# Pocket camera quadcopter with propeller guards

**Who it is for**
- Beginners and teenagers who want to film at home. They will fly into walls and furniture, and carry the craft in a coat pocket.

**What it must do**
- Carry a camera that the pilot can aim in flight, from level to straight down, in about a second.
- Hold its place hands-off indoors, and sense obstacles ahead, left and right.
- Guard each propeller all round against contact from the side.
- Survive a fall of 1 m onto a wooden floor.

**Targets**
- Ready to fly: at most 125 mm long, 150 mm wide and 55 mm high.
- At most 70 g. No payload beyond its own camera.
- Ratings: 3.7 V nominal, 22 W average in flight, 0.11 h (6.6 minutes) on one charge.
- Still air or a light draught; 5 to 35 °C; dry.

**Battery and service**
- The user changes the battery without tools, and can charge a spare while flying.
- Charging uses the Micro-B lead in the box and a 5 V, 1 A phone charger, and takes at most 2 hours.
- A repairer with a small screwdriver can change a worn motor without soldering.

**Cost, volume and making**
- A cheap product: the price decides most sales.
- 200,000 a year.
- The maker is a plastic toy moulder that assembles by hand.
- Its moulds open in a straight line and may have straight slides, but no turning or folding cores.
- Soldering is done at the bench, never inside a half-built craft.

The designer's answer:

## What the limits ask of four rotors

I budget 55 g. A count of the pieces is less kind: mouldings 21, motors 11, propellers 1, battery pack 18, boards 5, camera head and servo 5, the rest 2, so about 63 g before leads. I size the lift for 64 g, or 16 g (0.157 N) a rotor.

The load cases are a hover, a full-throttle climb, a landing on one leg, a 1 m fall (0.063 × 9.81 × 1 = 0.6 J) and a knock on the camera.

## Choices that set the layout

| Choice | Alternative | Why it loses | Taken |
|---|---|---|---|
| Guard rings | Front and rear rings that just touch | At 125 mm long, with 8.5 mm from blade tip to ring outside, the propeller radius is 22.7 mm; rings that overlap by 5 mm allow 24 mm, 11% more disc area | Overlapping rings |
| Motors | Brushless | Four three-phase drives need 24 transistors; brushed motors need four | Brushed, coreless |
| Cell | Centred between the rotors | Head and servo alone pull about 174 g mm forward; 174/63 puts the balance 2.8 mm ahead, and the front rotors carry 10% more than average | Cell behind the centre |
| Camera drive | Servo on the tilt axis | A cheek is 5.2 mm deep and the servo 13.5 mm, so it would bulge 8.3 mm out over a front ring | Servo behind the head, with a link |

I don't use the whole length. Rings of 59 mm with 42 mm propellers lift enough and leave a smaller thing to pocket.

The fuselage is 29 mm wide, to hold a 25 mm cell, its pads and walls. One more millimetre each side and a throat radius of 23 mm put the rotors at y = ±38.5 mm. Fore and aft they stand 54 mm apart.

## Rotors: thrust, torque and current

In a hover each disc draws air down at √(0.157 / (2 × 1.2 × 0.00139)) = 6.9 m/s. A 26 mm pitch at 27,000 rpm advances 11.7 m/s, which leaves the blades a working angle. The estimated 0.65 mN m at that speed is 1.8 W at the shaft, against an ideal 1.1 W.

| | Needed | Available |
|---|---|---|
| Motor torque, hover | 0.65 mN m | 0.8 rated |
| Motor torque, full throttle | 1.05 mN m (estimate) | 2.0 peak, in bursts only |
| Cell current, full throttle | 8.7 A (estimate) | 0.68 Ah × 20 C = 13.6 A |
| Battery connector | 8.7 A | 10 A |
| Tilt torque | up to 2.2 N mm from its spring, plus friction | 8 rated, 20 peak |

Full throttle lifts an estimated 1.6 times the weight on a full cell and 1.4 times at 3.7 V. Diagonal rotors turn alike and the two diagonals turn opposite ways, so the torques cancel, and a difference between the diagonals gives yaw.

## Pods that let a motor out

The 7 × 16.5 mm can goes into its seat from below until it meets the cap. Three ribs at 6.91 mm grip it. A leg snaps over the seat's spigot, with ledges 0.3 mm under the can, so the motor cannot drop out. The snap's nibs slope at 45° on their backs: a firm pull takes the leg off.

The leads rise in a hood on the leg and run under a spoke 3 mm wide; the other two spokes are 1.8 mm. They end in plugs on the flight board, so a motor change needs no solder. It does need the upper shell off.

## A tilting head between two cheeks

The head's 3.0 mm trunnions lie in 3.1 mm seats of the lower frame, which the nose cover closes. Arm and servo horn are both 6 mm long and the link 17 mm, a parallelogram with a 1:1 ratio. At both ends of travel the arm stands at 45° to the link, so the peak force is 20 / (6 × sin 45°) = 4.7 N.

A torsion spring always pushes the head upward, so the pivots bear on one side and the picture doesn't rattle through their play. A knock upward spares the small stop lug: two heels land on the tray at 1.4°, before the lug's 2°. Downward the lug stops first, at 6°, and the bezel meets the well's wall about 1° later. The servo's clutch slips just above its peak.

## A battery that slides out of the tail

The pack hangs by two rails on six lips of the frame and plugs into a blade connector at its front. A sprung tongue latches it with a 0.95 mm bite; I estimate 4 N to release it. The charger sits in the pack's thumb grip, so a spare charges alone. At 0.67 A it turns (5 − 3.7) × 0.67 = 0.9 W into heat, and more while the cell is emptier. The grip has slots below; whether they keep the cell under 45 °C, where its thermistor stops the charge, has to be measured in a room at 35 °C.

## Pieces, materials and processes

At 200,000 a year every plastic piece earns a mould. Walls are mostly 0.7 to 1.05 mm, with about 0.7° of draft.

| Pieces | Material | Process | What it asks of the shape |
|---|---|---|---|
| Lower frame, upper shell | PP | injection moulding | One material, so the ring halves shrink alike; the seam runs round the rings |
| Legs, battery tub and lid | PP | injection moulding | Straight slides for slots, windows and hooks |
| Propellers, two hands | PP | injection moulding | Edges 0.2 mm, thickening quickly so that they fill |
| Feet | TPE | injection moulding | The barb strips from the steel |
| Nose cover, button, head halves, bezel, tray | ABS | injection moulding | Head halves part on the tilt axis; bezel painted |
| Tilt arm, link | acetal | injection moulding | Flat pieces with pins |
| Lens window; nose insert | acrylic; PC | injection moulding | Clear; tinted |
| Tilt spring | spring steel | wire coiling | Two straight legs |
| Three boards | FR4 | etched, placed, reflowed | 0.8 mm thick |
| Pads | foam | die cut | Rectangles with rounded corners |

Bought: motors, a 2 g servo with clutch, two camera modules, 3 mm infrared parts, a 680 mAh cell, a power switch, a barometer, connectors and 16 tapping screws of 1.4 mm.

## Sensing and wiring

One camera looks down through the chin for position hold, and a barometer helps with height. Three infrared pairs look ahead, left and right. Each camera's flat cable goes to the video board over the servo; the head's passes through the tilt axis. Motors and sensors plug into the flight board from above. The battery plug's leads are soldered to that board at the bench, and both go in together.

## Order of assembly and service

1. Motors, legs, feet, down camera and infrared parts into the frame.
2. Flight board with its battery plug; then servo, tray and camera head, and the link.
3. Video board, two screws, flat cables, nose insert.
4. Upper shell with ten screws from below; button; nose cover with a snap hook and two screws.
5. Propellers; then the battery from the tail.

For a new motor: battery and propellers off, nose cover and shell off, unplug, pull the leg.

## Check against the brief

| Target | Verdict |
|---|---|
| 125 × 150 × 55 mm | Met: 113.7 (bezel to rear rings) × 136 × 47; about 116 long with the camera part-way down, where the bezel's corner swings furthest forward |
| 70 g | To be tested: budget 55 g, piece count about 63 g plus leads |
| 3.7 V, 22 W | To be tested: hover takes about 5.6 A × 3.7 V = 21 W; climbing takes more |
| 0.11 h | To be tested: 0.68 × 3.7 / 22 = 0.114 h, which all but empties the cell; a reserve for landing and ageing needs a larger cell or a lower draw, to be settled before release |
| Tilt, level to straight down in a second | Range met, with stops beyond both ends; speed to be tested |
| Side guards | Met at rest: blades lie between z 24 and 28, rings between z 20.8 and 29. Not shown in a knock: the ring's bending must be worked out against the 2 mm to the tips |
| Position hold, obstacle sensing | To be tested |
| 1 m fall | To be tested |
| Light draught, 5 to 35 °C | To be tested |
| Battery without tools, spare charges alone | Met |
| 2 hours from 5 V, 1 A | To be tested: 0.68 / 0.67 = 1 h, plus the taper |
| Motor change without solder | Met, with 12 screws to undo |
| Moulds without turning or folding cores | Drawn for straight slides; the partings are still to be confirmed with the moulder |
| Cheap | Not costed: pieces, moulds and hand assembly must be priced before release |

The weak spots stay open. Lift falls to an estimated 1.3 times the weight at 3.5 V, so this is no craft for wind. Full throttle exceeds the motors' rated torque, and their brushes wear; the controller still needs a time limit on it, set from the motors' measured heating. Fingers can still reach the blades from above, and from below between the spokes, so the box and the leaflet must carry a warning to keep fingers, hair and eyes away from turning rotors. A safety assessment must settle before release whether that is enough, or whether the rings need grilles, which the model lacks. Tips run 2 mm from the throat, so a ring bent further stops a blade; the controller then cuts any motor that draws over 3 A for 0.1 s.

design.py (build123d, millimetres) builds the pieces and their assembly, and ends with product, the parts list, where each made piece names the folder of its shop programs. Part 1 of 3:

FILE: design.py
"""CZ06 pocket camera quadcopter. The nose points to -x; the origin lies on the floor, midway between the rotors."""

import math
from functools import cache

from build123d import *


# Mouldings
WALL, CHEEK_WALL, HEAD_WALL = 1.0, 0.9, 1.05  # ABS: nose cover, its inner cheek walls and camera head
FRAME_WALL, SHELL_WALL, TUB_WALL = 0.7, 0.8, 0.7  # polypropylene: lower frame, upper shell and battery case
DRAFT = math.tan(math.radians(0.7))
SEAM_GAP, GLUE_PLAY = 0.1, 0.15
SCREW_D, PILOT_D, CLEAR_D, HEAD_BORE_D, BOSS_D, CUP_D = 1.4, 1.1, 1.6, 2.9, 3.0, 4.4  # 1.4 mm tapping screws

# Rotors and ring guards
ROTOR_X, ROTOR_Y = 27, 38.5
THROAT_R, CREST_R, RING_R, RIM_R, HEEL_R = 23, 27, 29.5, 29.1, 25.7
FLOOR_Z, THROAT_Z, SEAM_Z, CREST_Z = 20.8, 25.5, 27.2, 29
BELL_R, WAIST_R, WAIST_Y = 4.1, 1.2, 51.4
HAUNCH = [(0, 3.5), (21, 1.2), (28, 1.6), (50, 0.4)]  # x, and how far the deck rises toward the fuselage there
BLEND = [(-20, 0.4), (-15, 0.8), (-10, 1.6), (-5, 2.6), (0, 3), (5, 3), (10, 2.8), (15, 2.2), (19, 1.4), (23, 0.4)]  # x, and the size of the blend from the deck into the flank
SPOKE_ANGLE, SPOKE_W, SPOKE_H, LEAD_SPOKE_W, LEAD_SPOKE_H, LEAD_WAY_W = 30, 1.8, 2.4, 3.0, 2.8, 1.5
SPOKE_INNER_Z, SPOKE_OUTER_Z = 20.6, 22.7
RING_SCREW_R, RING_SCREW_ANGLES = 26.7, [(-1, 150), (-1, 45), (1, 122), (1, 10)]  # front or rear ring, degrees from the tail
RING_BOSS_Z, SCREW_SEAT_Z, BOSS_FOOT_Z = 21.6, 23.6, 24.4

# Motor pods
MOTOR_D, MOTOR_L, SHAFT_D, SHAFT_L, MOTOR_TOP_Z = 7, 16.5, 1.0, 5, 22.6  # 716 coreless motor
POD_R, POD_TOP_Z, POD_SLOT_W = 5.05, 23.5, 2.0
SPIGOT_R, SPIGOT_Z, NIB_Z, NIB_H, NIB_ANGLE = 4.3, 13, 14.3, 0.25, 18  # the leg snaps over this spigot
LEG_TOP_Z, LEG_Z, LEG_FLOOR_Z, LEG_SLOT_Z, HOOD_Z, HOOD_R = 16.5, 3.6, 4.4, 5, 8, 6.5
LEG_SLOT_W, LEG_SLOT_ANGLE, LEG_SLOT_X = 1.8, 120, -1.35
LEDGE_GAP = 0.3  # under the motor, for the scatter of its length
FOOT_D, FOOT_Z, FOOT_CUP_D = 4.2, 2.3, 4.7
FOOT_STEM_D, FOOT_BARB = 3.2, 0.55
PRESS, RIB_PRESS = 0.04, 0.09  # interference of a plain seat, and of ribs that crush

# Propellers
PROP_Z, HUB_R, HUB_H, PROP_PITCH, BLADE_TOP = 23.9, 3.45, 6.6, 26, 3.6
BLADE_EDGE_T, BLADE_TAPER, BLADE_SHOULDER = 0.2, 1.1, 0.85  # this far from its edges a blade has that share of its thickness, so that it fills
# radius, lead of the front edge, chord, thickness
BLADE = [(2.6, 1.4, 3.4, 0.9), (5, 2.0, 5.2, 0.8), (9, 2.8, 7.6, 0.75), (13, 2.9, 7.8, 0.75), (17, 2.4, 6.4, 0.72), (19.6, 1.8, 4.6, 0.7), (21, 1.2, 2.6, 0.5)]
BLADE_STEEPEST = 30
PROP_ANGLES = [0, 0, 10, -10]

# Fuselage: side profiles (x, z) of the top crease and of the flat flank, from the nose to the tail
CREASE = [(-55.7, 24), (-55.5, 32), (-55.1, 38.1), (-53.6, 41.7), (-50.3, 44.1), (-45, 45.3), (-36, 46), (-24, 45.8), (-10, 44.5), (7, 41.8), (23, 38.8), (35, 35.6), (41, 32.6), (43.3, 28.6), (43.8, 24)]
FLANK = [(-53.2, 24), (-53, 32), (-52.7, 37.8), (-51.7, 40.8), (-49.2, 42.2), (-44, 42.6), (-36, 42.2), (-25, 38), (-12, 31), (5, 28.5), (20, 27.5), (31, 26.8), (36, 26.2), (38.6, 25.3), (39.4, 24)]
CROWN, CREASE_Y, CREASE_R, BODY_Y, BODY_LEAN = 1.0, 10.3, 2, 14.5, 0.0015
CHEEK_Z = 34
CHEEK_SEAM = [(-70, CHEEK_Z), (-46.6, CHEEK_Z), (-45.3, SEAM_Z)]
COVER_SEAM = [(-70, CHEEK_Z), (-46.6, CHEEK_Z), (-45.9, 30.3), (-19, 30.3), (-11.7, 32.8), (-10.5, 43), (-10.5, 60)]
NOTCH_Y, NOTCH_X, NOTCH_R = 9.3, -36.4, 2.5
BAY_X, BELLY_Z, TAIL_X, TAIL_SLANT, LOWER_Y = -7.5, 8, 44.3, 0.17, 14.3
CHIN_KEEL = [(-55.5, 36), (-55.3, 28), (-54.4, 25.6), (-48, 25.3), (-39.5, 15.5), (-30, 10), (-14, BELLY_Z), (BAY_X, BELLY_Z), (BAY_X + 0.4, 36)]
CHIN_FLANK = [(-53, 36), (-52.8, 28.5), (-52.3, 26.9), (-47.3, 26.7), (-38.2, 17.2), (-29, 12.3), (-14, 10.3), (BAY_X, 10.3), (BAY_X + 0.4, 36)]
CHEEK_SCREW_X, CHEEK_SCREW_Y, CHEEK_BOSS_Z, CHEEK_SEAT_Z = -51.3, 11.7, 24.5, 33.1
TAIL_SCREW_X, TAIL_SCREW_Y = 38.2, 7
HOOK_W, HOOK_Z, HOOK_BARB = 6, 38, 0.6  # snap hook of the nose cover
VENTS, VENT_W = [(-16.2, 2.2, 6), (-14, 2.2, 9.8), (-11.8, 2.2, 9.8)], 1.1  # air inlets under the video board: x, and from y to y on each side

# Button and lamps on the nose cover
BUTTON_X, BUTTON_D, BUTTON_TOP_Z = -26, 10, 47
BUTTON_STOP_Z, BUTTON_FLOAT = 44.6, 0.4  # the flange lies this far under its stop, so that the cover never presses the switch
STEM_W, GUIDE_Z, GUIDE_L, SHELF_Z = 3.8, 38, 4.4, 40.6  # the stem, and its guide on the nose insert
SLIT_X, SLIT_L, LAMP_X, LAMP_PITCH, LAMP_D = -33, 10, -18.4, 3, 1.0

# Camera head, about its tilt axis
TILT_X, TILT_Z, TILT_RANGE = -46, CHEEK_Z, 90
HEAD_HALF, HEAD_CHAMFER, HEAD_SHOULDER, HEAD_FACE, HEAD_BACK = 8.9, 2.6, 5.6, 7.6, 8.7
BEZEL_D, BEZEL_L, BEZEL_MOUTH = 17, 3.6, 13
BEZEL_BORE, SNOUT_L, WINDOW_T = 14.6, 1.6, 1.0
TRUNNION_D, TRUNNION_FLAT, COLLAR_D, RUN, PIVOT_PLAY = 3, 1.0, 4.6, 0.2, 0.1
TRUNNION_SEAT_D = TRUNNION_D + PIVOT_PLAY
PEG_D, PEGS = 1.4, [(7, 5.3), (-7, -5.3)]
FLEX_T, FLEX_WAY_W, FLEX_WAY_Z = 0.12, 10.2, 2.5  # the flat cable, and the opening in the head's back that it swings in
HEAD_HEEL_X, HEAD_HEEL_Y, HEAD_HEEL_T, HEAD_HEEL_H, HEAD_HEEL_GAP = 10.3, 7.2, 1.2, 3, 0.25  # two heels on the head's back, just over the tray's holders
CAMERA_W, CAMERA_BASE_H, BARREL_D, BARREL_L, PUPIL_D = 8, 2.4, 6, 3, 4.4  # camera module
CAMERA_X = -HEAD_FACE - SNOUT_L + HEAD_WALL
CAMERA_BACK_X = CAMERA_X + BARREL_L + CAMERA_BASE_H

# Tilt linkage: a parallelogram in the right cheek
LINK_L, LINK_ANGLE, CRANK_R, CRANK_PIN_D, ARM_Y, ARM_T, ARM_HUB_L, LINK_T = 17, -31, 6, 1.4, 10.4, 1.1, 2.3, 1.4
CRANK_ANGLE = LINK_ANGLE + 90 - TILT_RANGE / 2
SERVO_X, SERVO_Z = TILT_X + LINK_L * math.cos(math.radians(LINK_ANGLE)), TILT_Z + LINK_L * math.sin(math.radians(LINK_ANGLE))
SERVO_L, SERVO_T, SERVO_Y0, SERVO_Y1, SERVO_RIB_Y = 16, 8, -6, 7.5, 4.55  # 2 g micro servo
HORN_W, HORN_HOLE_D = 2.8, 1.2  # the horn that is sold with it

# In the left cheek a lug on the trunnion meets a stop 2 degrees above level and 6 past straight down, and a torsion spring on its pin lifts the head
# with 1.1 N mm when level and 2.2 N mm when it looks down. So every pivot bears on one side, and the servo's 8 N mm still turn it.
LUG_R, LUG_W, LUG_T, LUG_PIN_D, LUG_PIN_L, STUB_Y, STOP_GAP, DOWN_STOP_GAP = 4, 2, 1.1, 1.2, 0.8, 13.15, 0.14, 0.42
SPRING_WIRE, SPRING_R, SPRING_PITCH, SPRING_FREE, SPRING_LEGS = 0.25, 1.9, 0.26, 90, (8.5, 4.2)
SPRING_WRAP = 4 * 360 + 270 - math.degrees(math.acos((SPRING_R + (SPRING_WIRE + LUG_PIN_D) / 2) / LUG_R))
SPRING_Y = -ARM_Y - LUG_T - 0.05 - SPRING_WIRE / 2 - SPRING_PITCH * SPRING_WRAP / 360

# The camera that looks down lies between the servo's ribs, on its seat in the chin
CAMERA_FOAM_W, CAMERA_FOAM_T, CAMERA_FOAM_GAP = 7, 5, 3.6
DOWN_CAMERA_X, DOWN_CAMERA_Z = -24, SERVO_Z - SERVO_T / 2 - CAMERA_FOAM_GAP - CAMERA_BASE_H - BARREL_L

# Boards and tray
BOARD_T, BOARD_R = 0.8, 1
FLIGHT_X0, FLIGHT_X1, FLIGHT_Y, FLIGHT_Z = -6, 35, 11.5, 25.3
FLIGHT_POSTS = [(x, y) for x in (-3.4, 32.4) for y in (-8.9, 8.9)]
FLIGHT_SCREWS, FLIGHT_PEGS = FLIGHT_POSTS[::3], FLIGHT_POSTS[1:3]  # on one diagonal, and on the other
FLOOR_WINDOWS = [(-0.5, 30, -10.5, 10.5), (29, 37, -4.3, 4.3), (-2.5, 2.5, 21.2, 25.8), (-2.5, 2.5, -25.8, -21.2)]  # under the flight board, and where the motors' plugs pass into the haunches
VIDEO_X0, VIDEO_X1, VIDEO_Y, VIDEO_Z = -34.1, 1, 11, 32.8
TRAY_Z, TRAY_X1, TRAY_Y, TRAY_T, TRAY_RIB = SERVO_Z + SERVO_T / 2, BAY_X + 0.9, 9, 0.95, 1.1
TRAY_SCREWS = [(-16.5, y) for y in (-8.4, 8.4)]
INSERT_X, INSERT_T = NOTCH_X + WALL + 0.1, 1.0
SWITCH_W, SWITCH_L, SWITCH_H, PLUNGER_D, PLUNGER_H, SWITCH_TRAVEL = 2.5, 3, 1.2, 1.5, 0.4, 0.15  # B3U-1000P tact switch
SOCKET_PITCH, SOCKET_W, SOCKET_H = 1.25, 3.2, 4.7  # PicoBlade upright sockets
SERVO_SOCKET, FLIGHT_LINK_SOCKET, VIDEO_LINK_SOCKET = (8.5, 0), (13, 0), (-4.3, 8.4)
MOTOR_PITCH, MOTOR_SOCKET_W, MOTOR_SOCKET_L, MOTOR_SOCKET_H = 1.2, 4.2, 4.5, 1.6  # Pico-EZmate sockets
MOTOR_SOCKETS = [(2.7, -8.3), (2.7, 8.3), (17.3, 8.3), (17.3, -8.3)]
SENSOR_PITCH, SENSOR_SOCKET_L, SENSOR_SOCKET_W, SENSOR_SOCKET_H = 0.8, 7, 2.2, 3.8  # JST SUR upright sockets, six poles
SENSOR_SOCKETS = [(10, -9), (10, 9)]
FLEX_PITCH, FLEX_SOCKET_L, FLEX_SOCKET_H, CAMERA_POLES, FLOW_POLES = 0.5, 4.4, 2, 18, 10  # flat cable sockets, with their mouths at the video board's ends
BATTERY_PADS = [(-3.4, -4.7), (-3.4, 4.7)]
FLIGHT_AERIAL, VIDEO_AERIAL = (33.4, 0), (-19.6, 6.4)
BAROMETER, BAROMETER_H, FOAM_W, FOAM_T, FOAM_R = (-3, 0), 0.95, 5, 3, 0.8

CELL_L, CELL_W, CELL_T, CELL_X = 40, 25, 8, 0  # 802540 pouch cell
CELL_HEAD_L, CELL_HEAD_W, CELL_HEAD_T = 2.5, 22, 4.4  # its protection board, folded and taped on the front end
CELL_FOAM_W, CELL_FOAM_T, PAD_L, END_PAD_W, END_PAD_T, SIDE_PAD_W, SIDE_PAD_T = 16, 1, 18, 4, 2, 3.5, 1
PAD_FITTED, END_SEAT_Z, SIDE_SEAT_Z = 0.72, 14.2, 14.6  # what is left of a pad's thickness, and the tops of the pads' seats
PACK_X, PACK_TAIL_X, LID_Z, LID_T, RAIL_Y, RAIL_Z, RAIL_END_X = BAY_X + 0.5, 46.3, 17.4, 0.7, 13.2, 19.7, 36
LIPS, LIP_Y, LEAD_IN, LEAD_IN_L = [(-4, 3), (10, 17), (24, 36)], 12.1, 0.55, 3
CLIP_XS, CLIP_L, CLIP_H, CLIP_Z, CLIP_BARB = (5, 18, 31), 4, 2.5, 16.2, 0.55  # the lid's hooks, which snap into windows of the tub
GRIP_X0, GRIP_X1, GRIP_Y, GRIP_Z, PORT_Y = 19, 33.5, 11.4, 3.6, 13.95  # on the right the grip runs out to the flank, and holds the charging port
LATCH_ROOT_X, LATCH_X, LATCH_END_X, LATCH_W, BARB_W, BARB_L, LATCH_BITE = 32, 42, 49, 18, 6, 3, 0.95
LATCH_ROOT_T, LATCH_END_T, LATCH_SWING, LATCH_RIB_X, LATCH_RIB_Y = 1.5, 1.0, 6, 15, 4
CHARGER_X, CHARGER_Z, CHARGER_L, CHARGER_HALF = (GRIP_X0 + GRIP_X1) / 2, GRIP_Z + TUB_WALL + 0.1, 17.5, 5.6
CHARGER_FOAM_L, CHARGER_FOAM_W, CHARGER_FOAM_T = 8, 5.4, 1.5
USB_W, USB_L, USB_H, USB_Y, USB_OVERHANG = 7.5, 5, 2.45, 12.85, 0.65  # USB Micro-B receptacle
CHARGER_PADS = [(USB_OVERHANG + CHARGER_L - 1.5, y) for y in (-3, 0, 3)]
PLUG_W, PLUG_H, PLUG_L, PLUG_FLANGE_W, PLUG_PITCH, PLUG_BLADE_L = 6, 4.2, 4, 8.4, 2.5, 3.4  # two-pole blade connector

# Obstacle sensing ahead, left and right: an infrared emitter and a receiver look each way, with a wall between them. T-1 packages: the front of each flange, and the way it looks
EMITTER_D, EMITTER_FLANGE_D, LEAD_D, LEAD_PITCH = 3, 3.8, 0.5, 2.54
FRONT_EYES = [((-47.2, -20, 23), 180), ((-47.2, 20, 23), 180)]  # the emitter on the left, the receiver on the right
SIDE_EMITTERS = [((0, -50.6, 25.2), -90), ((0, 50.6, 25.2), 90)]
SIDE_RECEIVERS = [((0, -42, 18.9), -90), ((0, 42, 18.9), 90)]  # in troughs under the waists

SIDES = (-1, 1)
UPRIGHT = (Align.CENTER, Align.CENTER, Align.MIN)
ROTORS = [(-ROTOR_X, -ROTOR_Y), (-ROTOR_X, ROTOR_Y), (ROTOR_X, ROTOR_Y), (ROTOR_X, -ROTOR_Y)]
LEAD_ANGLES = [SPOKE_ANGLE, -SPOKE_ANGLE, 180 + SPOKE_ANGLE, 180 - SPOKE_ANGLE]
PODS = [Location((x, y, 0), (0, 0, angle)) for (x, y), angle in zip(ROTORS, LEAD_ANGLES)]
RING_BOSSES = [Location((end * ROTOR_X, side * ROTOR_Y, 0), (0, 0, side * angle)) * Pos(RING_SCREW_R, 0) for end, angle in RING_SCREW_ANGLES for side in SIDES]
RING_SCREWS = [(boss.position.X, boss.position.Y) for boss in RING_BOSSES]
TAIL_SCREWS = [(TAIL_SCREW_X, side * TAIL_SCREW_Y) for side in SIDES]
CHEEK_SCREWS = [(CHEEK_SCREW_X, side * CHEEK_SCREW_Y) for side in SIDES]
FRONT_PLACES, WAIST_PLACES, TROUGH_PLACES = ([Location(at, (0, 0, angle)) for at, angle in eyes] for eyes in (FRONT_EYES, SIDE_EMITTERS, SIDE_RECEIVERS))
EYE_PLACES = FRONT_PLACES + WAIST_PLACES + TROUGH_PLACES
FLIGHT_TOP_Z, VIDEO_TOP_Z = FLIGHT_Z + BOARD_T, VIDEO_Z + BOARD_T
PLUNGER_TOP_Z, FLEX_Z = VIDEO_TOP_Z + SWITCH_H + PLUNGER_H, VIDEO_TOP_Z + FLEX_SOCKET_H / 2
LID_TOP_Z, RAIL_TOP_Z = LID_Z + LID_T, FLOOR_Z - RUN
PACK_SOCKET = Location((PACK_X, 0, 0), (0, 0, 180))
CHARGER = Location((CHARGER_X, USB_Y, CHARGER_Z), (0, 0, -90))  # the charge board's x runs inward from the port's mouth
CELL_Z = BELLY_Z + TUB_WALL
ON_SHAFT = Pos(0, ARM_Y, 0) * Rot(0, -CRANK_ANGLE, 0) * Rot(-90, 0, 0)  # a tilt arm's place on the trunnion, and the horn's on the servo


# Tools: plain solids that the pieces add or subtract

def posts(places, root, tip, d, draft=DRAFT):
    """Round posts or core pins along z: d across at the tip, and drafted toward the root."""
    height, down = abs(tip - root), tip < root
    plane = lambda x, y: Plane((x, y, root), z_dir=(0, 0, -1 if down else 1))
    return [Solid.make_cone(d / 2 + height * draft, d / 2, height, plane(x, y)) if draft else Solid.make_cylinder(d / 2, height, plane(x, y)) for x, y in places]


def pilots(places, mouth, floor):
    """Holes for tapping screws, each with a lead-in."""
    way = math.copysign(1, floor - mouth)
    hole = turned([(0, mouth - way), (SCREW_D / 2 + 0.1, mouth - way), (SCREW_D / 2 + 0.1, mouth), (PILOT_D / 2, mouth + way * 0.25), (PILOT_D / 2, floor), (0, floor)])
    return placed(places, hole)


def block(x0, x1, y0, y1, root, tip, draft=DRAFT):
    """A rib or pocket along z: these sizes at the tip, and drafted toward the root."""
    (x0, x1), (y0, y1), grow = sorted((x0, x1)), sorted((y0, y1)), abs(tip - root) * draft
    outline = lambda z, g: Wire.make_polygon([(x0 - g, y0 - g, z), (x1 + g, y0 - g, z), (x1 + g, y1 + g, z), (x0 - g, y1 + g, z)])
    return Solid.make_loft([outline(root, grow), outline(tip, 0)], ruled=True)


def across(points, half_width):
    """A side profile (x, z), extruded to both sides of y = 0."""
    return Solid.extrude(Face(Wire.make_polygon([(x, -half_width, z) for x, z in points])), (0, 2 * half_width, 0))


def upright(points, z0, z1):
    """A plan (x, y), extruded from z0 to z1."""
    return Solid.extrude(Face(Wire.make_polygon([(x, y, z0) for x, y in points])), (0, 0, z1 - z0))


def turned(points, angle=360):
    """A half section (r, z), revolved about z."""
    return Solid.revolve(Face(Wire.make_polygon([(r, 0, z) for r, z in points])), angle, Axis.Z)


def placed(places, *shapes):
    return [(place if isinstance(place, Location) else Pos(*place)) * shape for place in places for shape in shapes]


def inset(points, distance):
    """An anticlockwise polygon with each side moved inward."""
    corners = [Vector(*p) for p in points]
    inward = [Vector(a.Y - b.Y, b.X - a.X).normalized() for a, b in zip(corners, corners[1:] + corners[:1])]
    moved = [p + (a + b) * (distance / (1 + a.dot(b))) for p, a, b in zip(corners, inward[-1:] + inward[:-1], inward)]
    return [(p.X, p.Y) for p in moved]


def ease(value, start, end):
    share = min(max((value - start) / (end - start), 0), 1)
    return share * share * (3 - 2 * share)


# The skin

def deck_point(radius, angle):
    """The top of the rear right ring: a bell mouth that droops to a lip outboard and swells into the haunch inboard."""
    x, y = ROTOR_X + radius * math.cos(math.radians(angle)), ROTOR_Y + radius * math.sin(math.radians(angle))
    bell = math.sqrt(1 - (max(CREST_R - radius, 0) / (BELL_R + 0.08)) ** 2)
    between = ease(radius, THROAT_R, 34) * ease(math.hypot(x + ROTOR_X, y - ROTOR_Y), THROAT_R, 34)
    beside = ease(abs(x), 12, 28) * ease(radius, 34, THROAT_R)
    rise = HAUNCH[0][1] + sum((b[1] - a[1]) * ease(abs(x), a[0], b[0]) for a, b in zip(HAUNCH, HAUNCH[1:]))
    rise *= ease(y, 44, 10) * (0.45 + 0.55 * (between + beside))
    past = max(radius - CREST_R, 0)
    droop = 0.16 * past ** 2 / (1 + (past / 7) ** 2) * ease(angle, -60, -30) * ease(angle, 162, 135)
    return Vector(x, y, CREST_Z - BELL_R + (BELL_R + rise) * bell - droop)


@cache
def deck():
    """All that lies under the top of the rear right ring, lofted through closed curves round the rotor."""
    radii, angles = [22.9, 23.1, 23.5, 24.1, 24.9, 25.9, 27, 28.2, 29.5, 31, 33, 35.5, 38, 41], range(-90, 270, 6)
    curves = [Edge.make_spline([deck_point(r, a) for a in angles], periodic=True, parameters=list(range(len(angles) + 1))) for r in radii]
    return Solid.extrude(Shell.make_loft([Wire([curve]) for curve in curves]).face(), (0, 0, -16))


def wing_quarter(rim, throat_r, sunk, root_y):
    """The plan of one ring and its half of the haunch, from the seam up to the deck."""
    with BuildPart() as quarter:
        with BuildSketch(Plane.XY.offset(SEAM_Z - sunk)) as plan:
            with Locations((ROTOR_X, ROTOR_Y), (-ROTOR_X, ROTOR_Y)):
                Circle(RING_R - rim)
            with Locations((0, 22)):
                Rectangle(56, 24)
            fillet(plan.vertices().filter_by_position(Axis.X, -1, 1).sort_by(Axis.Y)[-1], WAIST_R + rim)
            with Locations((ROTOR_X, ROTOR_Y)):
                Circle(throat_r, mode=Mode.SUBTRACT)
            with Locations((0, root_y)):
                Rectangle(60, 60, align=Align.MIN, mode=Mode.INTERSECT)
        extrude(amount=9)
        if not sunk:
            add(Pos(ROTOR_X, ROTOR_Y) * turned([(THROAT_R, THROAT_Z), (THROAT_R + SHELL_WALL + 0.1, THROAT_Z), (THROAT_R + 2, SEAM_Z), (THROAT_R, SEAM_Z)]))
        add(Pos(0, 0, -sunk) * deck(), mode=Mode.INTERSECT)
    return quarter.part


def both_wings(quarter):
    with BuildPart() as wings:
        add(quarter)
        mirror(about=Plane.YZ)
        mirror(about=Plane.XZ)
    return wings.part


def canopy_profile(side, share, wall):
    """A side profile of the fuselage: on the centre line (side 0), or that share of the way from the crease down to the flank."""
    last, steps, points = len(CREASE) - 1, [0], []
    for k, (crease, flank) in enumerate(zip(CREASE, FLANK)):
        (x0, z0), (x1, z1) = CREASE[max(k - 1, 0)], CREASE[min(k + 1, last)]
        outward = Vector(z0 - z1, 0, x1 - x0).normalized() if 0 < k < last else Vector(1 if k else -1, 0, 0)
        fullness = 0.25 + 0.7 * ease(crease[0], -42, -20)  # the shoulder is a chamfer at the nose, and rounds into the flank behind it
        y = CREASE_Y + (BODY_Y - CREASE_Y) * share * (1 + fullness * (1 - share)) - wall * (0.65 + 0.35 * share)
        lift = (0 if side else CROWN) - wall * (1 - 0.6 * share)
        point = Vector(crease[0], 0, crease[1]) * (1 - share) + Vector(flank[0], 0, flank[1]) * share + outward * lift
        z = point.Z - (wall if k in (0, last) else 0)
        points.append(Vector(point.X, side * y * (1 - (z - SEAM_Z) * BODY_LEAN), z))
        steps.append(steps[-1] + math.dist(crease, (x1, z1)) ** 0.8)
    return Wire([Edge.make_spline(points, parameters=steps[:-1]), Edge.make_line(points[-1], points[0])])


@cache
def canopy(wall=0.0):
    """The top of the fuselage: a crown between two shoulders. With a wall, the room inside it."""
    with BuildPart() as body:
        add(Solid.make_loft([canopy_profile(side, 0, wall) for side in (-1, 0, 1)]))
        add([Solid.make_loft([canopy_profile(side, share, wall) for share in (0, 0.5, 1)]) for side in SIDES])
        fillet([edge for edge in body.edges() if edge.length > 100 and edge.center().Z > 40 and abs(edge.center().Y) < CREASE_Y], CREASE_R - wall)
    return body.part


def blend_section(x, size):
    """A cove between the right flank and the deck at x; its edges run out just under both."""
    deck_z = lambda y: deck_point(math.hypot(abs(x) - ROTOR_X, y - ROTOR_Y), math.degrees(math.atan2(y - ROTOR_Y, abs(x) - ROTOR_X))).Z
    flank_y = lambda z: max(point.Y for point, _ in canopy().find_intersection_points(Axis((x, 0, z), (0, 1, 0))))
    z = deck_z(flank_y(deck_z(BODY_Y - 0.5)))
    y, sunk = flank_y(z), 0.06
    upper, corner, lower = Vector(x, flank_y(z + size) - sunk, z + size), Vector(x, y, z), Vector(x, y + size, deck_z(y + size) - sunk)
    heel = corner - Vector(0, 0.3, 0.3)
    return Wire([Edge.make_bezier(upper, corner, lower), Edge.make_line(lower, heel), Edge.make_line(heel, upper)])


def nose_region(gap=0.0, half_width=20):
    """What lies ahead of and above the nose cover's seam."""
    shifts = [(0, 0), (1, 0), (1, 1), (0, 1), (-1, 1), (-1, 0), (-1, 0)]
    return across([(x + dx * gap, z + dz * gap) for (x, z), (dx, dz) in zip(COVER_SEAM, shifts)] + [(-70, 60)], half_width)


def over_frame(gap=0.0):
    """What lies above the lower frame's rim."""
    return across([(x + gap, z) for x, z in CHEEK_SEAM] + [(80, SEAM_Z), (80, 60), (-70, 60)], LOWER_Y + 0.6)


def camera_notch(root, tip, wall=0.0):
    return block(-70, NOTCH_X + wall, -NOTCH_Y - wall, NOTCH_Y + wall, root, tip)


def cover_notch(tip):
    """The notch as the nose cover's skin has it, with round corners."""
    notch = camera_notch(48, tip)
    return notch.fillet(NOTCH_R, [edge for edge in notch.edges() if edge.center().X > NOTCH_X - 1 and abs(edge.center().Y) > 1])


def tail_plan(front_x, z, wall=0.0, half_width=None, tail=TAIL_X):
    """The outline of the fuselage's tail and of the battery at height z."""
    tail_x = tail - (SEAM_Z - z) * TAIL_SLANT - wall
    half_width = (half_width or LOWER_Y - (SEAM_Z - z) * DRAFT) - wall
    with BuildSketch(Plane.XY.offset(z)) as plan:
        with BuildLine():
            Polyline((tail_x - 1.4, half_width), (front_x, half_width), (front_x, -half_width), (tail_x - 1.4, -half_width))
            ThreePointArc((tail_x - 1.4, -half_width), (tail_x, 0), (tail_x - 1.4, half_width))
        make_face()
        fillet(plan.vertices().group_by(Axis.X)[-1], 4 - wall)
    return plan.sketch


@cache
def chin(wall=0.0):
    """The lower cheeks and the chin, with a chamfer between keel and flank; with a wall, the room inside."""
    lean = lambda y, z: y * (1 - (SEAM_Z - z) * 0.001)
    rows = [(CHIN_FLANK, -LOWER_Y + wall, 0.5), (CHIN_KEEL, -CREASE_Y + 0.45 * wall, 1), (CHIN_KEEL, CREASE_Y - 0.45 * wall, 1), (CHIN_FLANK, LOWER_Y - wall, 0.5)]
    wires = []
    for profile, y, share in rows:
        moved = inset(profile, wall * share)
        moved[-2:] = [(x - wall, z) for (x, _), (_, z) in zip(profile[-2:], moved[-2:])]
        wires.append(Wire.make_polygon([(x, lean(y, z), z) for x, z in moved]))
    return Solid.make_loft(wires, ruled=True)


@cache
def frame_body(wall=0.0):
    """The lower frame's rings, webs, tail and chin as one solid; with a wall, the room inside, open at the top."""
    top, flare = SEAM_Z + wall, (RIM_R - HEEL_R) / (SEAM_Z - FLOOR_Z)
    ring_r = lambda z: HEEL_R + (z - FLOOR_Z) * flare - wall * math.hypot(1, flare)
    floor = FLOOR_Z + wall
    with BuildPart() as body:
        add(placed(ROTORS, turned([(0, floor), (ring_r(floor), floor), (ring_r(top), top), (0, top)])))
        add([block(-22, 22, -ROTOR_Y + 8, ROTOR_Y - 8, top, floor), block(-5.2 + wall, 5.2 - wall, -WAIST_Y + wall, WAIST_Y - wall, top, floor)])
        loft([tail_plan(-20, floor, wall, LOWER_Y - 0.2), tail_plan(-20, top, wall, LOWER_Y - 0.1)])
        if wall:
            add(placed(ROTORS, turned([(0, 15), (THROAT_R + wall + 0.3, 15), (THROAT_R + wall + 0.13, floor), (THROAT_R + wall + 0.04, SPOKE_OUTER_Z), (THROAT_R + wall, THROAT_Z), (THROAT_R + wall, 30), (0, 30)])), mode=Mode.SUBTRACT)
        add(chin(wall))
    return body.part


def spoke_z(radius):
    return SPOKE_INNER_Z + (SPOKE_OUTER_Z - SPOKE_INNER_Z) * (radius - POD_R) / (THROAT_R - POD_R)


def spoke(r0, r1, width, below, height, draft=2 * DRAFT):
    """A sloping bar from radius r0 to r1, whose top lies 'below' under the spokes' tops; it narrows downward."""
    section = lambda r: Wire.make_polygon([(r, side * (width / 2 - drop * draft), spoke_z(r) - below - drop) for side, drop in ((-1, 0), (1, 0), (1, height), (-1, height))])
    return Solid.make_loft([section(r0), section(r1)], ruled=True)


def throat():
    return turned([(0, FLOOR_Z - 1), (THROAT_R + 0.3, FLOOR_Z - 1), (THROAT_R, SPOKE_OUTER_Z), (THROAT_R, THROAT_Z), (THROAT_R + 2.2, THROAT_Z), (THROAT_R + 2.2, 30), (0, 30)])


def lead_way():
    return spoke(POD_R + 0.1, THROAT_R + 6, LEAD_WAY_W - 0.1, 0.8, 2.6, -DRAFT)


def motor_bore():
    """Drafted, with three straight ribs that grip the motor's can."""
    grip, top_r = (MOTOR_D - RIB_PRESS) / 2, MOTOR_D / 2 - PRESS
    with BuildPart() as bore:
        add(turned([(0, SPIGOT_Z - 1), (top_r + 0.3, SPIGOT_Z - 1), (top_r + 0.2, SPIGOT_Z), (top_r + (MOTOR_TOP_Z - SPIGOT_Z) * DRAFT, SPIGOT_Z + 0.5), (top_r, MOTOR_TOP_Z), (0, MOTOR_TOP_Z)]))
        with PolarLocations(0, 3, start_angle=60):
            add(across([(grip, MOTOR_TOP_Z + 1), (grip, SPIGOT_Z + 1.6), (grip + 0.4, SPIGOT_Z + 0.8), (grip + 0.4, MOTOR_TOP_Z + 1)], 0.3), mode=Mode.SUBTRACT)
    return bore.part


def spigot(less=0.0):
    """The outline (r, z) of the pod's lower end, from its tip to its shoulder."""
    return [(SPIGOT_R - less - (LEG_TOP_Z - SPIGOT_Z) * DRAFT, SPIGOT_Z), (SPIGOT_R - less, LEG_TOP_Z)]


def spigot_nibs():
    """Two nibs, which snap into the leg's slots under its rim and keep it from turning. Their backs slope at 45 degrees, so that a firm pull takes the leg off to change a motor."""
    root, crest = SPIGOT_R - 0.1, SPIGOT_R + NIB_H
    crest_z = NIB_Z - (crest - root)
    nib = turned([(root, SPIGOT_Z + 0.1), (crest, crest_z - 0.2), (crest, crest_z), (root, NIB_Z)], NIB_ANGLE)
    return [Rot(0, 0, side * LEG_SLOT_ANGLE - NIB_ANGLE / 2) * nib for side in SIDES]


def pod_slots():
    return [Rot(0, 0, angle) * block(3.2, 6, -POD_SLOT_W / 2, POD_SLOT_W / 2, POD_TOP_Z + 1, SPOKE_INNER_Z + 0.2) for angle in (0, 120, 240)]


def pod_and_spokes():
    """The motor's seat and its three spokes; the wide one lies along +x."""
    with BuildPart() as pod:
        with BuildSketch(Plane.XZ) as section:
            Polygon((2.2, SPIGOT_Z), *spigot(), (POD_R - 0.1, LEG_TOP_Z), (POD_R, SPOKE_INNER_Z - 0.3), (POD_R - 0.1, POD_TOP_Z), (2.2, POD_TOP_Z), align=None)
            fillet(section.vertices().group_by(Axis.Y)[-1].sort_by(Axis.X)[-1], 1.0)
        revolve(axis=Axis.Z)
        add(spoke(4, THROAT_R + 0.6, LEAD_SPOKE_W, 0, LEAD_SPOKE_H))
        for angle in (120, 240):
            add(spoke(4, THROAT_R + 0.6, SPOKE_W, 0, SPOKE_H), rotation=(0, 0, angle))
        with PolarLocations(0, 3):
            add(block(THROAT_R + 0.3, HEEL_R - 0.4, -LEAD_SPOKE_W / 2 - 0.1, LEAD_SPOKE_W / 2 + 0.1, FLOOR_Z + 0.4, SPOKE_OUTER_Z - LEAD_SPOKE_H - 0.05))
        add(spigot_nibs())
        add([motor_bore(), *pod_slots()], mode=Mode.SUBTRACT)
    return pod.part


def u_slot(x0, x1, d, height=8):
    """A slot along x with a round bottom, open upward."""
    with BuildPart() as slot:
        with BuildSketch(Plane.YZ.offset(x0)):
            with BuildLine():
                Polyline((-d / 2, 0), (-d / 2 - height * DRAFT, height), (d / 2 + height * DRAFT, height), (d / 2, 0))
                ThreePointArc((d / 2, 0), (0, -d / 2), (-d / 2, 0))
            make_face()
        extrude(amount=x1 - x0)
    return slot.part


def plug_pocket(top, reach=0.6):
    """The room for one half of the battery connector, whose face lies at x = 0 and looks to +x."""
    bottom = LID_Z - PLUG_H
    return [block(-PLUG_L - 1, reach, -PLUG_W / 2 - 0.05, PLUG_W / 2 + 0.05, top, bottom), block(-2.25, -1.15, -PLUG_FLANGE_W / 2 - 0.1, PLUG_FLANGE_W / 2 + 0.1, top, bottom)]


def plug_jaws(floor):
    return [block(-3, -0.4, side * (PLUG_W / 2 - 0.8), side * (PLUG_FLANGE_W / 2 + 1), floor, LID_Z - 0.2) for side in SIDES]


def frame_openings_from_above():
    """The seats of the emitters and receivers, the plug's pocket, and the windows over the battery's lips."""
    seats = placed(EYE_PLACES, u_slot(-0.05, 4.5, EMITTER_D), u_slot(-1.1, 0, EMITTER_FLANGE_D + 0.1), block(-3, -1, -LEAD_PITCH / 2 - 0.4, LEAD_PITCH / 2 + 0.4, 8, -LEAD_D / 2))
    seats += placed(TROUGH_PLACES, u_slot(-3.8, -1.9, EMITTER_FLANGE_D - 0.2, 3))
    windows = [block(x0 - 0.3, x1 + 0.3, side * (LIP_Y - 0.3), side * (RAIL_Y + RUN), FLOOR_Z + 1, LID_TOP_Z + 2 * RUN, 0) for x0, x1 in LIPS for side in SIDES]
    return seats + placed([(BAY_X + 0.1, 0)], *plug_pocket(FLOOR_Z + 2, PLUG_BLADE_L + 0.3)) + windows


def battery_lip(x0, x1):
    """A lip under the right rail. Toward the tail its top and its edge lead the rail in."""
    low, high = LID_TOP_Z + RUN, RAIL_Z - RUN
    section = lambda x, less: Wire.make_polygon([(x, LIP_Y + less, low), (x, RAIL_Y + 0.5, low), (x, RAIL_Y + 0.5, high - less), (x, LIP_Y + less, high - less)])
    return Solid.make_loft([section(x0, 0), section(x1 - LEAD_IN_L / 2, 0), section(x1, LEAD_IN)], ruled=True)


def frame_openings_from_below():
    """The head's well, the down camera's flared window, the screws' counterbores, the lead ways and the air inlets."""
    bores = posts(RING_SCREWS + TAIL_SCREWS, FLOOR_Z - 1, SCREW_SEAT_Z, HEAD_BORE_D) + posts(CHEEK_SCREWS, CHEEK_BOSS_Z - 1, CHEEK_SEAT_Z, HEAD_BORE_D)
    view = posts([(DOWN_CAMERA_X, 0)], BELLY_Z, DOWN_CAMERA_Z - 0.4, PUPIL_D, 0.45) + posts([(DOWN_CAMERA_X, 0)], BELLY_Z, DOWN_CAMERA_Z, PUPIL_D, 0)
    vents = [block(x - VENT_W / 2, x + VENT_W / 2, side * y0, side * y1, BELLY_Z - 1, BELLY_Z + 1.2) for x, y0, y1 in VENTS for side in SIDES]
    return [camera_notch(BELLY_Z, CHEEK_Z), *view, *bores, *placed(PODS, lead_way()), *vents]


# Made pieces

def make_lower_frame():
    with BuildPart() as frame:
        add(frame_body())
        add(posts(RING_SCREWS, SEAM_Z, RING_BOSS_Z, CUP_D, 0.025))
        add(placed(FRONT_PLACES, block(-3.8, 0.8, -2.7, 2.7, SEAM_Z - FRONT_PLACES[0].position.Z, -2.7)))
        add(posts(CHEEK_SCREWS, CHEEK_BOSS_Z + 2.6, CHEEK_BOSS_Z, CUP_D - 0.1))
        add(over_frame(), mode=Mode.SUBTRACT)
        add(frame_body(FRAME_WALL), mode=Mode.SUBTRACT)
        # screw seats in the rings and the tail
        webs = [block(THROAT_R + 0.5 - RING_SCREW_R, reach, -2.15, 2.15, z, BOSS_FOOT_Z, 0) for reach, z in ((0, RING_BOSS_Z + 0.1), (HEEL_R - 0.1 - RING_SCREW_R, FLOOR_Z + 0.3))]
        add(placed(RING_BOSSES, *webs) + posts(RING_SCREWS, RING_BOSS_Z + 0.1, BOSS_FOOT_Z, CUP_D - 0.1, 0))
        add(posts(TAIL_SCREWS, FLOOR_Z + 0.3, BOSS_FOOT_Z, CUP_D))
        add(posts(RING_SCREWS, SEAM_Z + 1, BOSS_FOOT_Z, BOSS_D + RUN), mode=Mode.SUBTRACT)
        add(placed(ROTORS, throat()), mode=Mode.SUBTRACT)
        add(placed(PODS, pod_and_spokes()))
        # what stands in the chin: the camera's well, cheek columns, servo cradle, tray posts, plug jaws, down camera collar
        with BuildPart(mode=Mode.ADD):
            add(camera_notch(BELLY_Z, CHEEK_Z, FRAME_WALL + 0.05))
            add(block(NOTCH_X, NOTCH_X + 2, -12, 12, CHEEK_Z + 1, TRAY_Z, 0), mode=Mode.SUBTRACT)
            add([block(-58, CHEEK_SCREW_X + CUP_D / 2, side * NOTCH_Y, side * 15, CHEEK_BOSS_Z, CHEEK_Z) for side in SIDES])
            # the head's stop at level, and the rib that its spring bears on
            stop_x, spring_x = TILT_X - LUG_W / 2 - STOP_GAP, TILT_X + SPRING_R + SPRING_WIRE / 2
            add(block(CHEEK_SCREW_X + CUP_D / 2 - 0.1, stop_x, -NOTCH_Y - 0.4, -ARM_Y - LUG_T, CHEEK_BOSS_Z, TILT_Z - LUG_R + 1.2, 0))
            add(block(spring_x, spring_x + 0.9, -ARM_Y - LUG_T - 0.5, -15, FLOOR_Z, SEAM_Z - 0.2, 0))
            servo_end = SERVO_X - SERVO_T / 2 + SERVO_L + 0.1
            for y in (-SERVO_RIB_Y, SERVO_RIB_Y):
                add([block(x0, x1, y - 0.35, y + 0.35, BELLY_Z, SERVO_Z - SERVO_T / 2) for x0, x1 in ((NOTCH_X + 0.4, NOTCH_X + 2.6), (DOWN_CAMERA_X - CAMERA_W / 2, servo_end + 1.2))])
                add(block(servo_end, servo_end + 1.1, y - 0.35, y + 0.35, SERVO_Z - SERVO_T / 2 - 0.1, SERVO_Z - 1.2, 0))
            add(posts(TRAY_SCREWS, BELLY_Z, TRAY_Z, BOSS_D))
            add(placed([(BAY_X + 0.1, 0)], *plug_jaws(BELLY_Z)))
            add(posts([(DOWN_CAMERA_X, 0)], BELLY_Z, DOWN_CAMERA_Z + BARREL_L - 0.4, 2 * SERVO_RIB_Y - 0.5))
            add(chin(FRAME_WALL / 2), mode=Mode.INTERSECT)
        # flight board posts, the backs of the emitter seats, and the side receivers' troughs
        add(posts(FLIGHT_SCREWS, FLOOR_Z + 0.3, FLIGHT_Z, BOSS_D) + posts(FLIGHT_PEGS, FLOOR_Z + 0.3, FLIGHT_Z, BOSS_D - 0.6) + posts(FLIGHT_PEGS, FLIGHT_Z, FLIGHT_TOP_Z + 0.4, CLEAR_D - RUN))
        add([place * block(-1.9, -0.6, -2.4, 2.4, FLOOR_Z + 0.4 - place.position.Z, 0.4) for place in FRONT_PLACES + WAIST_PLACES])
        trough_h = FLOOR_Z + 0.3 - TROUGH_PLACES[0].position.Z
        add(placed(TROUGH_PLACES, u_slot(-5, 1, EMITTER_FLANGE_D + 0.1 + 2 * FRAME_WALL, trough_h) & block(-4.5, 0.8, -3, 3, trough_h, -3)))
        # skirts beside the battery, flared at the tail, with six lips that carry its rails
        for side in SIDES:
            add(block(BAY_X, RAIL_END_X + 1, side * (RAIL_Y + RUN), side * (LOWER_Y - 0.15), FLOOR_Z + 0.3, LID_TOP_Z + RUN, 0))
            flare = [(RAIL_END_X, RAIL_Y + RUN), (RAIL_END_X + 1, RAIL_Y + RUN + 0.3), (RAIL_END_X + 1, RAIL_Y), (RAIL_END_X, RAIL_Y)]
            add(upright([(x, side * y) for x, y in flare], LID_TOP_Z, FLOOR_Z), mode=Mode.SUBTRACT)
        add(frame_openings_from_above(), mode=Mode.SUBTRACT)
        add([lip for span in LIPS for lip in (battery_lip(*span), battery_lip(*span).mirror(Plane.XZ))])
        add(frame_openings_from_below(), mode=Mode.SUBTRACT)
        latch_window = (LATCH_X - BARB_L - 0.4, LATCH_X + 0.1, -BARB_W / 2 - 0.4, BARB_W / 2 + 0.4)
        add([block(*window, FLOOR_Z + 1, FLOOR_Z - 1, 0) for window in (*FLOOR_WINDOWS, latch_window)], mode=Mode.SUBTRACT)
        add(Pos(TILT_X, 0, TILT_Z) * Rot(0, 0, 90) * u_slot(-11, 11, TRUNNION_SEAT_D), mode=Mode.SUBTRACT)
        add(posts(RING_SCREWS + TAIL_SCREWS, SCREW_SEAT_Z - 1, BOSS_FOOT_Z + 1, CLEAR_D, 0) + posts(CHEEK_SCREWS, CHEEK_SEAT_Z - 1, CHEEK_Z + 1, CLEAR_D, 0), mode=Mode.SUBTRACT)
        add(pilots(FLIGHT_SCREWS, FLIGHT_Z, FLIGHT_Z - 3.8) + pilots(TRAY_SCREWS, TRAY_Z, TRAY_Z - 5.3), mode=Mode.SUBTRACT)
        add(posts([(DOWN_CAMERA_X, 0)], DOWN_CAMERA_Z + BARREL_L, DOWN_CAMERA_Z, BARREL_D + RUN, 0), mode=Mode.SUBTRACT)
    return frame.part


def catch_rib():
    """Hangs from the upper shell's front edge."""
    x = COVER_SEAM[-1][0]
    return across([(x + 0.1, 47), (x + 0.25, HOOK_Z), (x + 1.05, HOOK_Z), (x + 1.2, 47)], HOOK_W / 2 + 1)


def under_bell():
    """The room behind a ring's bell mouth, which leaves it an even wall."""
    with BuildPart() as room:
        with BuildSketch(Plane.XZ):
            with Locations((CREST_R, CREST_Z - BELL_R)):
                Circle(BELL_R - SHELL_WALL + 0.05)
            with Locations((THROAT_R, THROAT_Z)):
                Rectangle(2.4, BELL_R, align=Align.MIN, mode=Mode.INTERSECT)
        revolve(axis=Axis.Z)
    return room.part


def make_upper_shell():
    with BuildPart() as shell:
        add(canopy())
        add(over_frame(SEAM_GAP), mode=Mode.INTERSECT)
        add(both_wings(wing_quarter(0, THROAT_R, 0, 12)))
        blend = Solid.make_loft([blend_section(*station) for station in BLEND])
        add([blend, blend.mirror(Plane.XZ)])
        add(both_wings(wing_quarter(SHELL_WALL, THROAT_R + 2.15, SHELL_WALL, 11)), mode=Mode.SUBTRACT)
        add(canopy(SHELL_WALL), mode=Mode.SUBTRACT)
        add(placed(ROTORS, under_bell()), mode=Mode.SUBTRACT)
        add(nose_region(), mode=Mode.SUBTRACT)
        # screw bosses, the catch for the nose cover, and tongues that shut the seats of the emitters and receivers
        with BuildPart():
            add([catch_rib(), *posts(TAIL_SCREWS, 37, BOSS_FOOT_Z, BOSS_D - 0.1)])
            add(canopy(SHELL_WALL / 2), mode=Mode.INTERSECT)
        add(posts(RING_SCREWS, CREST_Z - 0.7, BOSS_FOOT_Z, BOSS_D - 0.1))
        add([place * block(0.05, 0.8, -1.35, 1.35, SEAM_Z + 1.3 - place.position.Z, EMITTER_D / 2) for place in EYE_PLACES])
        add(pilots(RING_SCREWS, BOSS_FOOT_Z, BOSS_FOOT_Z + 3.8) + pilots(TAIL_SCREWS, BOSS_FOOT_Z, BOSS_FOOT_Z + 5.5), mode=Mode.SUBTRACT)
    return shell.part


def cover_hook():
    """A sprung arm at the nose cover's rear edge. Its barb slopes both ways, so that the cover pulls off once the cheek screws are out."""
    x = COVER_SEAM[-1][0] - SEAM_GAP - 0.05
    catch_x, tip_z = COVER_SEAM[-1][0] + 0.25, HOOK_Z - 2.2
    barb = [(catch_x + HOOK_BARB, HOOK_Z - HOOK_BARB - 0.3), (catch_x + HOOK_BARB, HOOK_Z - HOOK_BARB - 0.05), (x + 0.17, HOOK_Z - 0.05 + catch_x - x - 0.17)]
    return across([(x - 1.15, 47), (x - 0.75, tip_z), (x + 0.1, tip_z), *barb, (x + 0.05, 47)], HOOK_W / 2)


def make_nose_cover():
    with BuildPart() as cover:
        add(canopy())
        add(canopy(WALL), mode=Mode.SUBTRACT)
        # inner cheek walls, screw blocks, the head's stop for looking down, the button's collar and the hook
        with BuildPart():
            add(camera_notch(48, CHEEK_Z - 1, CHEEK_WALL) & block(-70, NOTCH_X - 0.3, -20, 20, 48, CHEEK_Z - 1))
            add([block(-58, CHEEK_SCREW_X + BOSS_D / 2, side * NOTCH_Y, side * 15, 48, CHEEK_Z - 1) for side in SIDES])
            add(Solid.make_box(80, 40, 2, Plane((-70, -20, CHEEK_Z - 2))), mode=Mode.SUBTRACT)
            add(block(TILT_X + LUG_R - 0.9, TILT_X + LUG_R + 0.1, -NOTCH_Y - 0.5, -ARM_Y - LUG_T + 0.1, 48, TILT_Z + LUG_W / 2 + DOWN_STOP_GAP))
            add([cover_hook(), *posts([(BUTTON_X, 0)], 48, BUTTON_STOP_Z, BUTTON_D + 2 * (RUN + WALL))])
            add(canopy(WALL / 2), mode=Mode.INTERSECT)
        add(nose_region(SEAM_GAP) + (cover_hook() & Solid.make_box(4, 10, 10, Plane((COVER_SEAM[-1][0] - 2, -5, HOOK_Z - 4)))), mode=Mode.INTERSECT)
        add([cover_notch(CHEEK_Z - 1), camera_notch(48, CHEEK_Z - 1) & canopy(WALL)], mode=Mode.SUBTRACT)
        add(Pos(TILT_X, 0, TILT_Z) * Rot(180, 0, 90) * u_slot(-11, 11, TRUNNION_SEAT_D, 1), mode=Mode.SUBTRACT)
        add(pilots(CHEEK_SCREWS, CHEEK_Z, CHEEK_Z + 4.7), mode=Mode.SUBTRACT)
        with BuildSketch(Plane.XY.offset(BUTTON_STOP_Z - 1)):
            with Locations((BUTTON_X, 0)):
                Circle(BUTTON_D / 2 + RUN)
            with Locations((SLIT_X, 0)):
                SlotOverall(SLIT_L, LAMP_D, rotation=90)
            with Locations((LAMP_X, 0)), GridLocations(0, LAMP_PITCH, 1, 3):
                Circle(LAMP_D / 2)
        extrude(amount=5, mode=Mode.SUBTRACT)
        # a lead-in for the button
        add(posts([(BUTTON_X, 0)], BUTTON_STOP_Z, BUTTON_STOP_Z + 0.5, BUTTON_D + 2 * RUN, 0.6), mode=Mode.SUBTRACT)
    return cover.part


def make_power_button():
    """Its origin lies at the foot of the stem, on the switch."""
    top, stop = BUTTON_TOP_Z - PLUNGER_TOP_Z, BUTTON_STOP_Z - BUTTON_FLOAT - PLUNGER_TOP_Z
    with BuildPart() as button:
        with BuildSketch(Plane.XZ):
            with BuildLine():
                Polyline((0, top), (0, 0), (0.85, 0), (1.0, top - WALL - 0.1), (BUTTON_D / 2 - WALL - 0.1, top - WALL - 0.35), (BUTTON_D / 2 - WALL, stop - WALL),
                         (BUTTON_D / 2 + 0.9, stop - WALL), (BUTTON_D / 2 + 0.9, stop), (BUTTON_D / 2, stop), (BUTTON_D / 2, top - 0.4))
                TangentArc((0, top), (BUTTON_D / 2, top - 0.4), tangent=(1, 0))
            make_face()
        revolve(axis=Axis.Z)
        # four ribs stiffen the stem and widen its foot
        with PolarLocations(0, 2, angular_range=180):
            add(block(-STEM_W / 2, STEM_W / 2, -0.45, 0.45, top - WALL / 2, 0))
    return button.part

def leg_bore():
    """The room for the spigot and the motor, and the way for the motor's leads along +x."""
    mouth = SPIGOT_R + 0.25
    room = turned([(0, LEG_FLOOR_Z), (MOTOR_D / 2 + 0.5, LEG_FLOOR_Z), *spigot(PRESS)[:-1], (SPIGOT_R - PRESS, LEG_TOP_Z - 0.3), (mouth, LEG_TOP_Z), (mouth, LEG_TOP_Z + 1), (0, LEG_TOP_Z + 1)])
    way = across([(3, LEG_FLOOR_Z + 0.2), (POD_R - 0.85, LEG_FLOOR_Z + 0.2), (POD_R - 0.8, HOOD_Z), (HOOD_R - 0.85, HOOD_Z + 2), (HOOD_R - 0.7, LEG_TOP_Z + 1), (3, LEG_TOP_Z + 1)], LEAD_WAY_W / 2)
    return [room, way]


def leg_slots(reach=POD_R + 1):
    """They air the motor, and end under a closed rim that the spigot's nibs catch. One wall of each lies along y for its slide"""
    radial = [(Rot(0, 0, LEG_SLOT_ANGLE) * Pos(r, LEG_SLOT_W / 2)).position for r in (reach, 3)]
    corners = [(LEG_SLOT_X, radial[1].Y), (LEG_SLOT_X, reach), *[(p.X, p.Y) for p in radial]]
    return [Solid.extrude(Face(Wire.make_polygon([(x, side * y, LEG_SLOT_Z) for x, y in corners])), (0, 0, NIB_Z - LEG_SLOT_Z)) for side in SIDES]


def make_leg():
    with BuildPart() as leg:
        with BuildSketch(Plane.XZ) as section:
            stem, cup = FOOT_STEM_D / 2, FOOT_CUP_D / 2
            Polygon((stem, FOOT_Z + 0.3), (stem + 0.2, FOOT_Z), (cup, FOOT_Z), (cup + 0.02, LEG_Z), (POD_R - 0.25, LEG_Z), (POD_R, LEG_TOP_Z), (stem, LEG_TOP_Z), align=None)
            fillet(section.vertices().sort_by(Axis.X)[-2], 0.8)
        revolve(axis=Axis.Z)
        with BuildPart():
            add(block(3, HOOD_R - 0.1, -LEAD_SPOKE_W / 2 + 0.05, LEAD_SPOKE_W / 2 - 0.05, LEG_TOP_Z, HOOD_Z - 2))
            add(across([(3, HOOD_Z - 3.6), (HOOD_R + 1, HOOD_Z + 2.6), (HOOD_R + 1, HOOD_Z - 3.6)], 3), mode=Mode.SUBTRACT)
        add(leg_bore() + leg_slots(), mode=Mode.SUBTRACT)
        # three ledges under the motor's end cap
        with PolarLocations(0, 3, start_angle=60):
            add(block(MOTOR_D / 2 - 1, MOTOR_D / 2 + 0.8, -0.35, 0.35, LEG_FLOOR_Z - 0.2, MOTOR_TOP_Z - MOTOR_L - LEDGE_GAP))
    return leg.part


def make_foot():
    """Its stem fills the leg's cup, and its barb spreads over the leg's floor."""
    with BuildPart() as foot:
        with BuildSketch(Plane.XZ) as section:
            stem = FOOT_STEM_D / 2
            Polygon((0, 0), (FOOT_D / 2 - 0.1, 0), (FOOT_D / 2, FOOT_Z), (stem, FOOT_Z), (stem, LEG_FLOOR_Z),
                    (stem + FOOT_BARB, LEG_FLOOR_Z), (stem + FOOT_BARB, LEG_FLOOR_Z + 0.45), (stem - 0.3, LEG_FLOOR_Z + 1), (0, LEG_FLOOR_Z + 1), align=None)
            fillet(section.vertices().group_by(Axis.Y)[0].sort_by(Axis.X)[-1], 1.4)
        revolve(axis=Axis.Z)
    return foot.part


def blade_line(radius, lead, chord):
    """Front edge, middle and rear edge (y, z) of a blade that lies along +x and moves toward +y."""
    angle = min(math.atan(PROP_PITCH / (2 * math.pi * radius)), math.radians(BLADE_STEEPEST))
    width, drop, camber = chord * math.cos(angle), chord * math.sin(angle), 0.05 * chord
    return (lead, BLADE_TOP), (lead - width / 2, BLADE_TOP - drop / 2 + camber), (lead - width, BLADE_TOP - drop)


def make_propeller_ccw():
    """Turns anticlockwise seen from above; its origin lies under the hub."""
    with BuildPart() as propeller:
        for radius, lead, chord, thickness in BLADE:
            camber, taper = Edge.make_three_point_arc(*blade_line(radius, lead, chord)), min(BLADE_TAPER / chord, 0.25)
            steep = chord / (camber @ 0 - camber @ 1).X
            section = [(0, BLADE_EDGE_T), (taper, BLADE_SHOULDER * thickness), (0.5, thickness), (1 - taper, BLADE_SHOULDER * thickness), (1, BLADE_EDGE_T)]
            upper, lower = ([camber @ share + (0, way * steep * t / 2) for share, t in section] for way in (1, -1))
            with BuildSketch(Plane.YZ.offset(radius)):
                with BuildLine():
                    Spline(upper)
                    Line(upper[-1], lower[-1])
                    Spline(lower[::-1])
                    Line(lower[0], upper[0])
                make_face()
        loft()
        add(propeller.part, rotation=(0, 0, 180))
        with BuildSketch(Plane.XZ):
            with BuildLine():
                Polyline((0.9, HUB_H), (0, HUB_H), (0, 0), (HUB_R - 0.45, 0), (HUB_R, 1.1), (HUB_R, BLADE_TOP + 0.4))
                TangentArc((HUB_R, BLADE_TOP + 0.4), (0.9, HUB_H), tangent=(-0.03, 1))
            make_face()
        revolve(axis=Axis.Z)
        # the hub is cored from below, round the shaft's boss
        add(turned([(1.2, 0), (2.35, 0), (2.3, 4.3), (1.7, 5.2), (1.27, 5.2)]), mode=Mode.SUBTRACT)
        # the bore is 1% under the shaft, and has three flats that crush on it
        bore, grip, depth = 0.99 * SHAFT_D / 2, (SHAFT_D - RIB_PRESS) / 2, MOTOR_TOP_Z + SHAFT_L - PROP_Z
        add(turned([(0, 0), (bore + 0.25, 0), (bore, 0.3), (bore, depth), (0, depth)]), mode=Mode.SUBTRACT)
        with PolarLocations(0, 3):
            add(across([(grip, depth + 0.1), (grip, 0.6), (grip + 0.1, 0.35), (grip + 0.1, depth + 0.1)], 0.25))
    return propeller.part


def make_propeller_cw():
    with BuildPart() as propeller:
        add(mirror(make_propeller_ccw(), about=Plane.XZ, mode=Mode.PRIVATE))
    return propeller.part


def octagon(x, wall=0.0, chamfer_size=HEAD_CHAMFER):
    """The head's section at x, drafted from the tilt axis both ways."""
    half = HEAD_HALF - abs(x) * DRAFT - wall
    with BuildSketch(Plane.YZ.offset(x)) as section:
        Rectangle(2 * half, 2 * half)
        chamfer(section.vertices(), chamfer_size - 0.59 * wall)
    return section.sketch


def rod_x(y, z, root, tip, d, draft=0.0):
    """A round post or hole along x."""
    return Pos(0, y, z) * Rot(0, 90, 0) * posts([(0, 0)], root, tip, d, draft)[0]


def rod_y(start, end, d):
    return Rot(-90, 0, 0) * posts([(0, 0)], start, end, d, 0)[0]


def keyed_shaft(length, less=0.0):
    """A stub along z with one flat, which looks to -x: the right trunnion's end."""
    with BuildPart() as stub:
        with BuildSketch():
            Circle((TRUNNION_D - less) / 2)
            with Locations((-TRUNNION_FLAT + less / 2, 0)):
                Rectangle(2, 4, align=(Align.MAX, Align.CENTER), mode=Mode.SUBTRACT)
        extrude(amount=length)
    return stub.part


def head_room(wall):
    with BuildPart() as room:
        loft([octagon(0, wall), octagon(-HEAD_SHOULDER + 0.3 * wall, wall), octagon(-HEAD_FACE + wall, wall + 0.25, 5.0)], ruled=True)
    return room.part
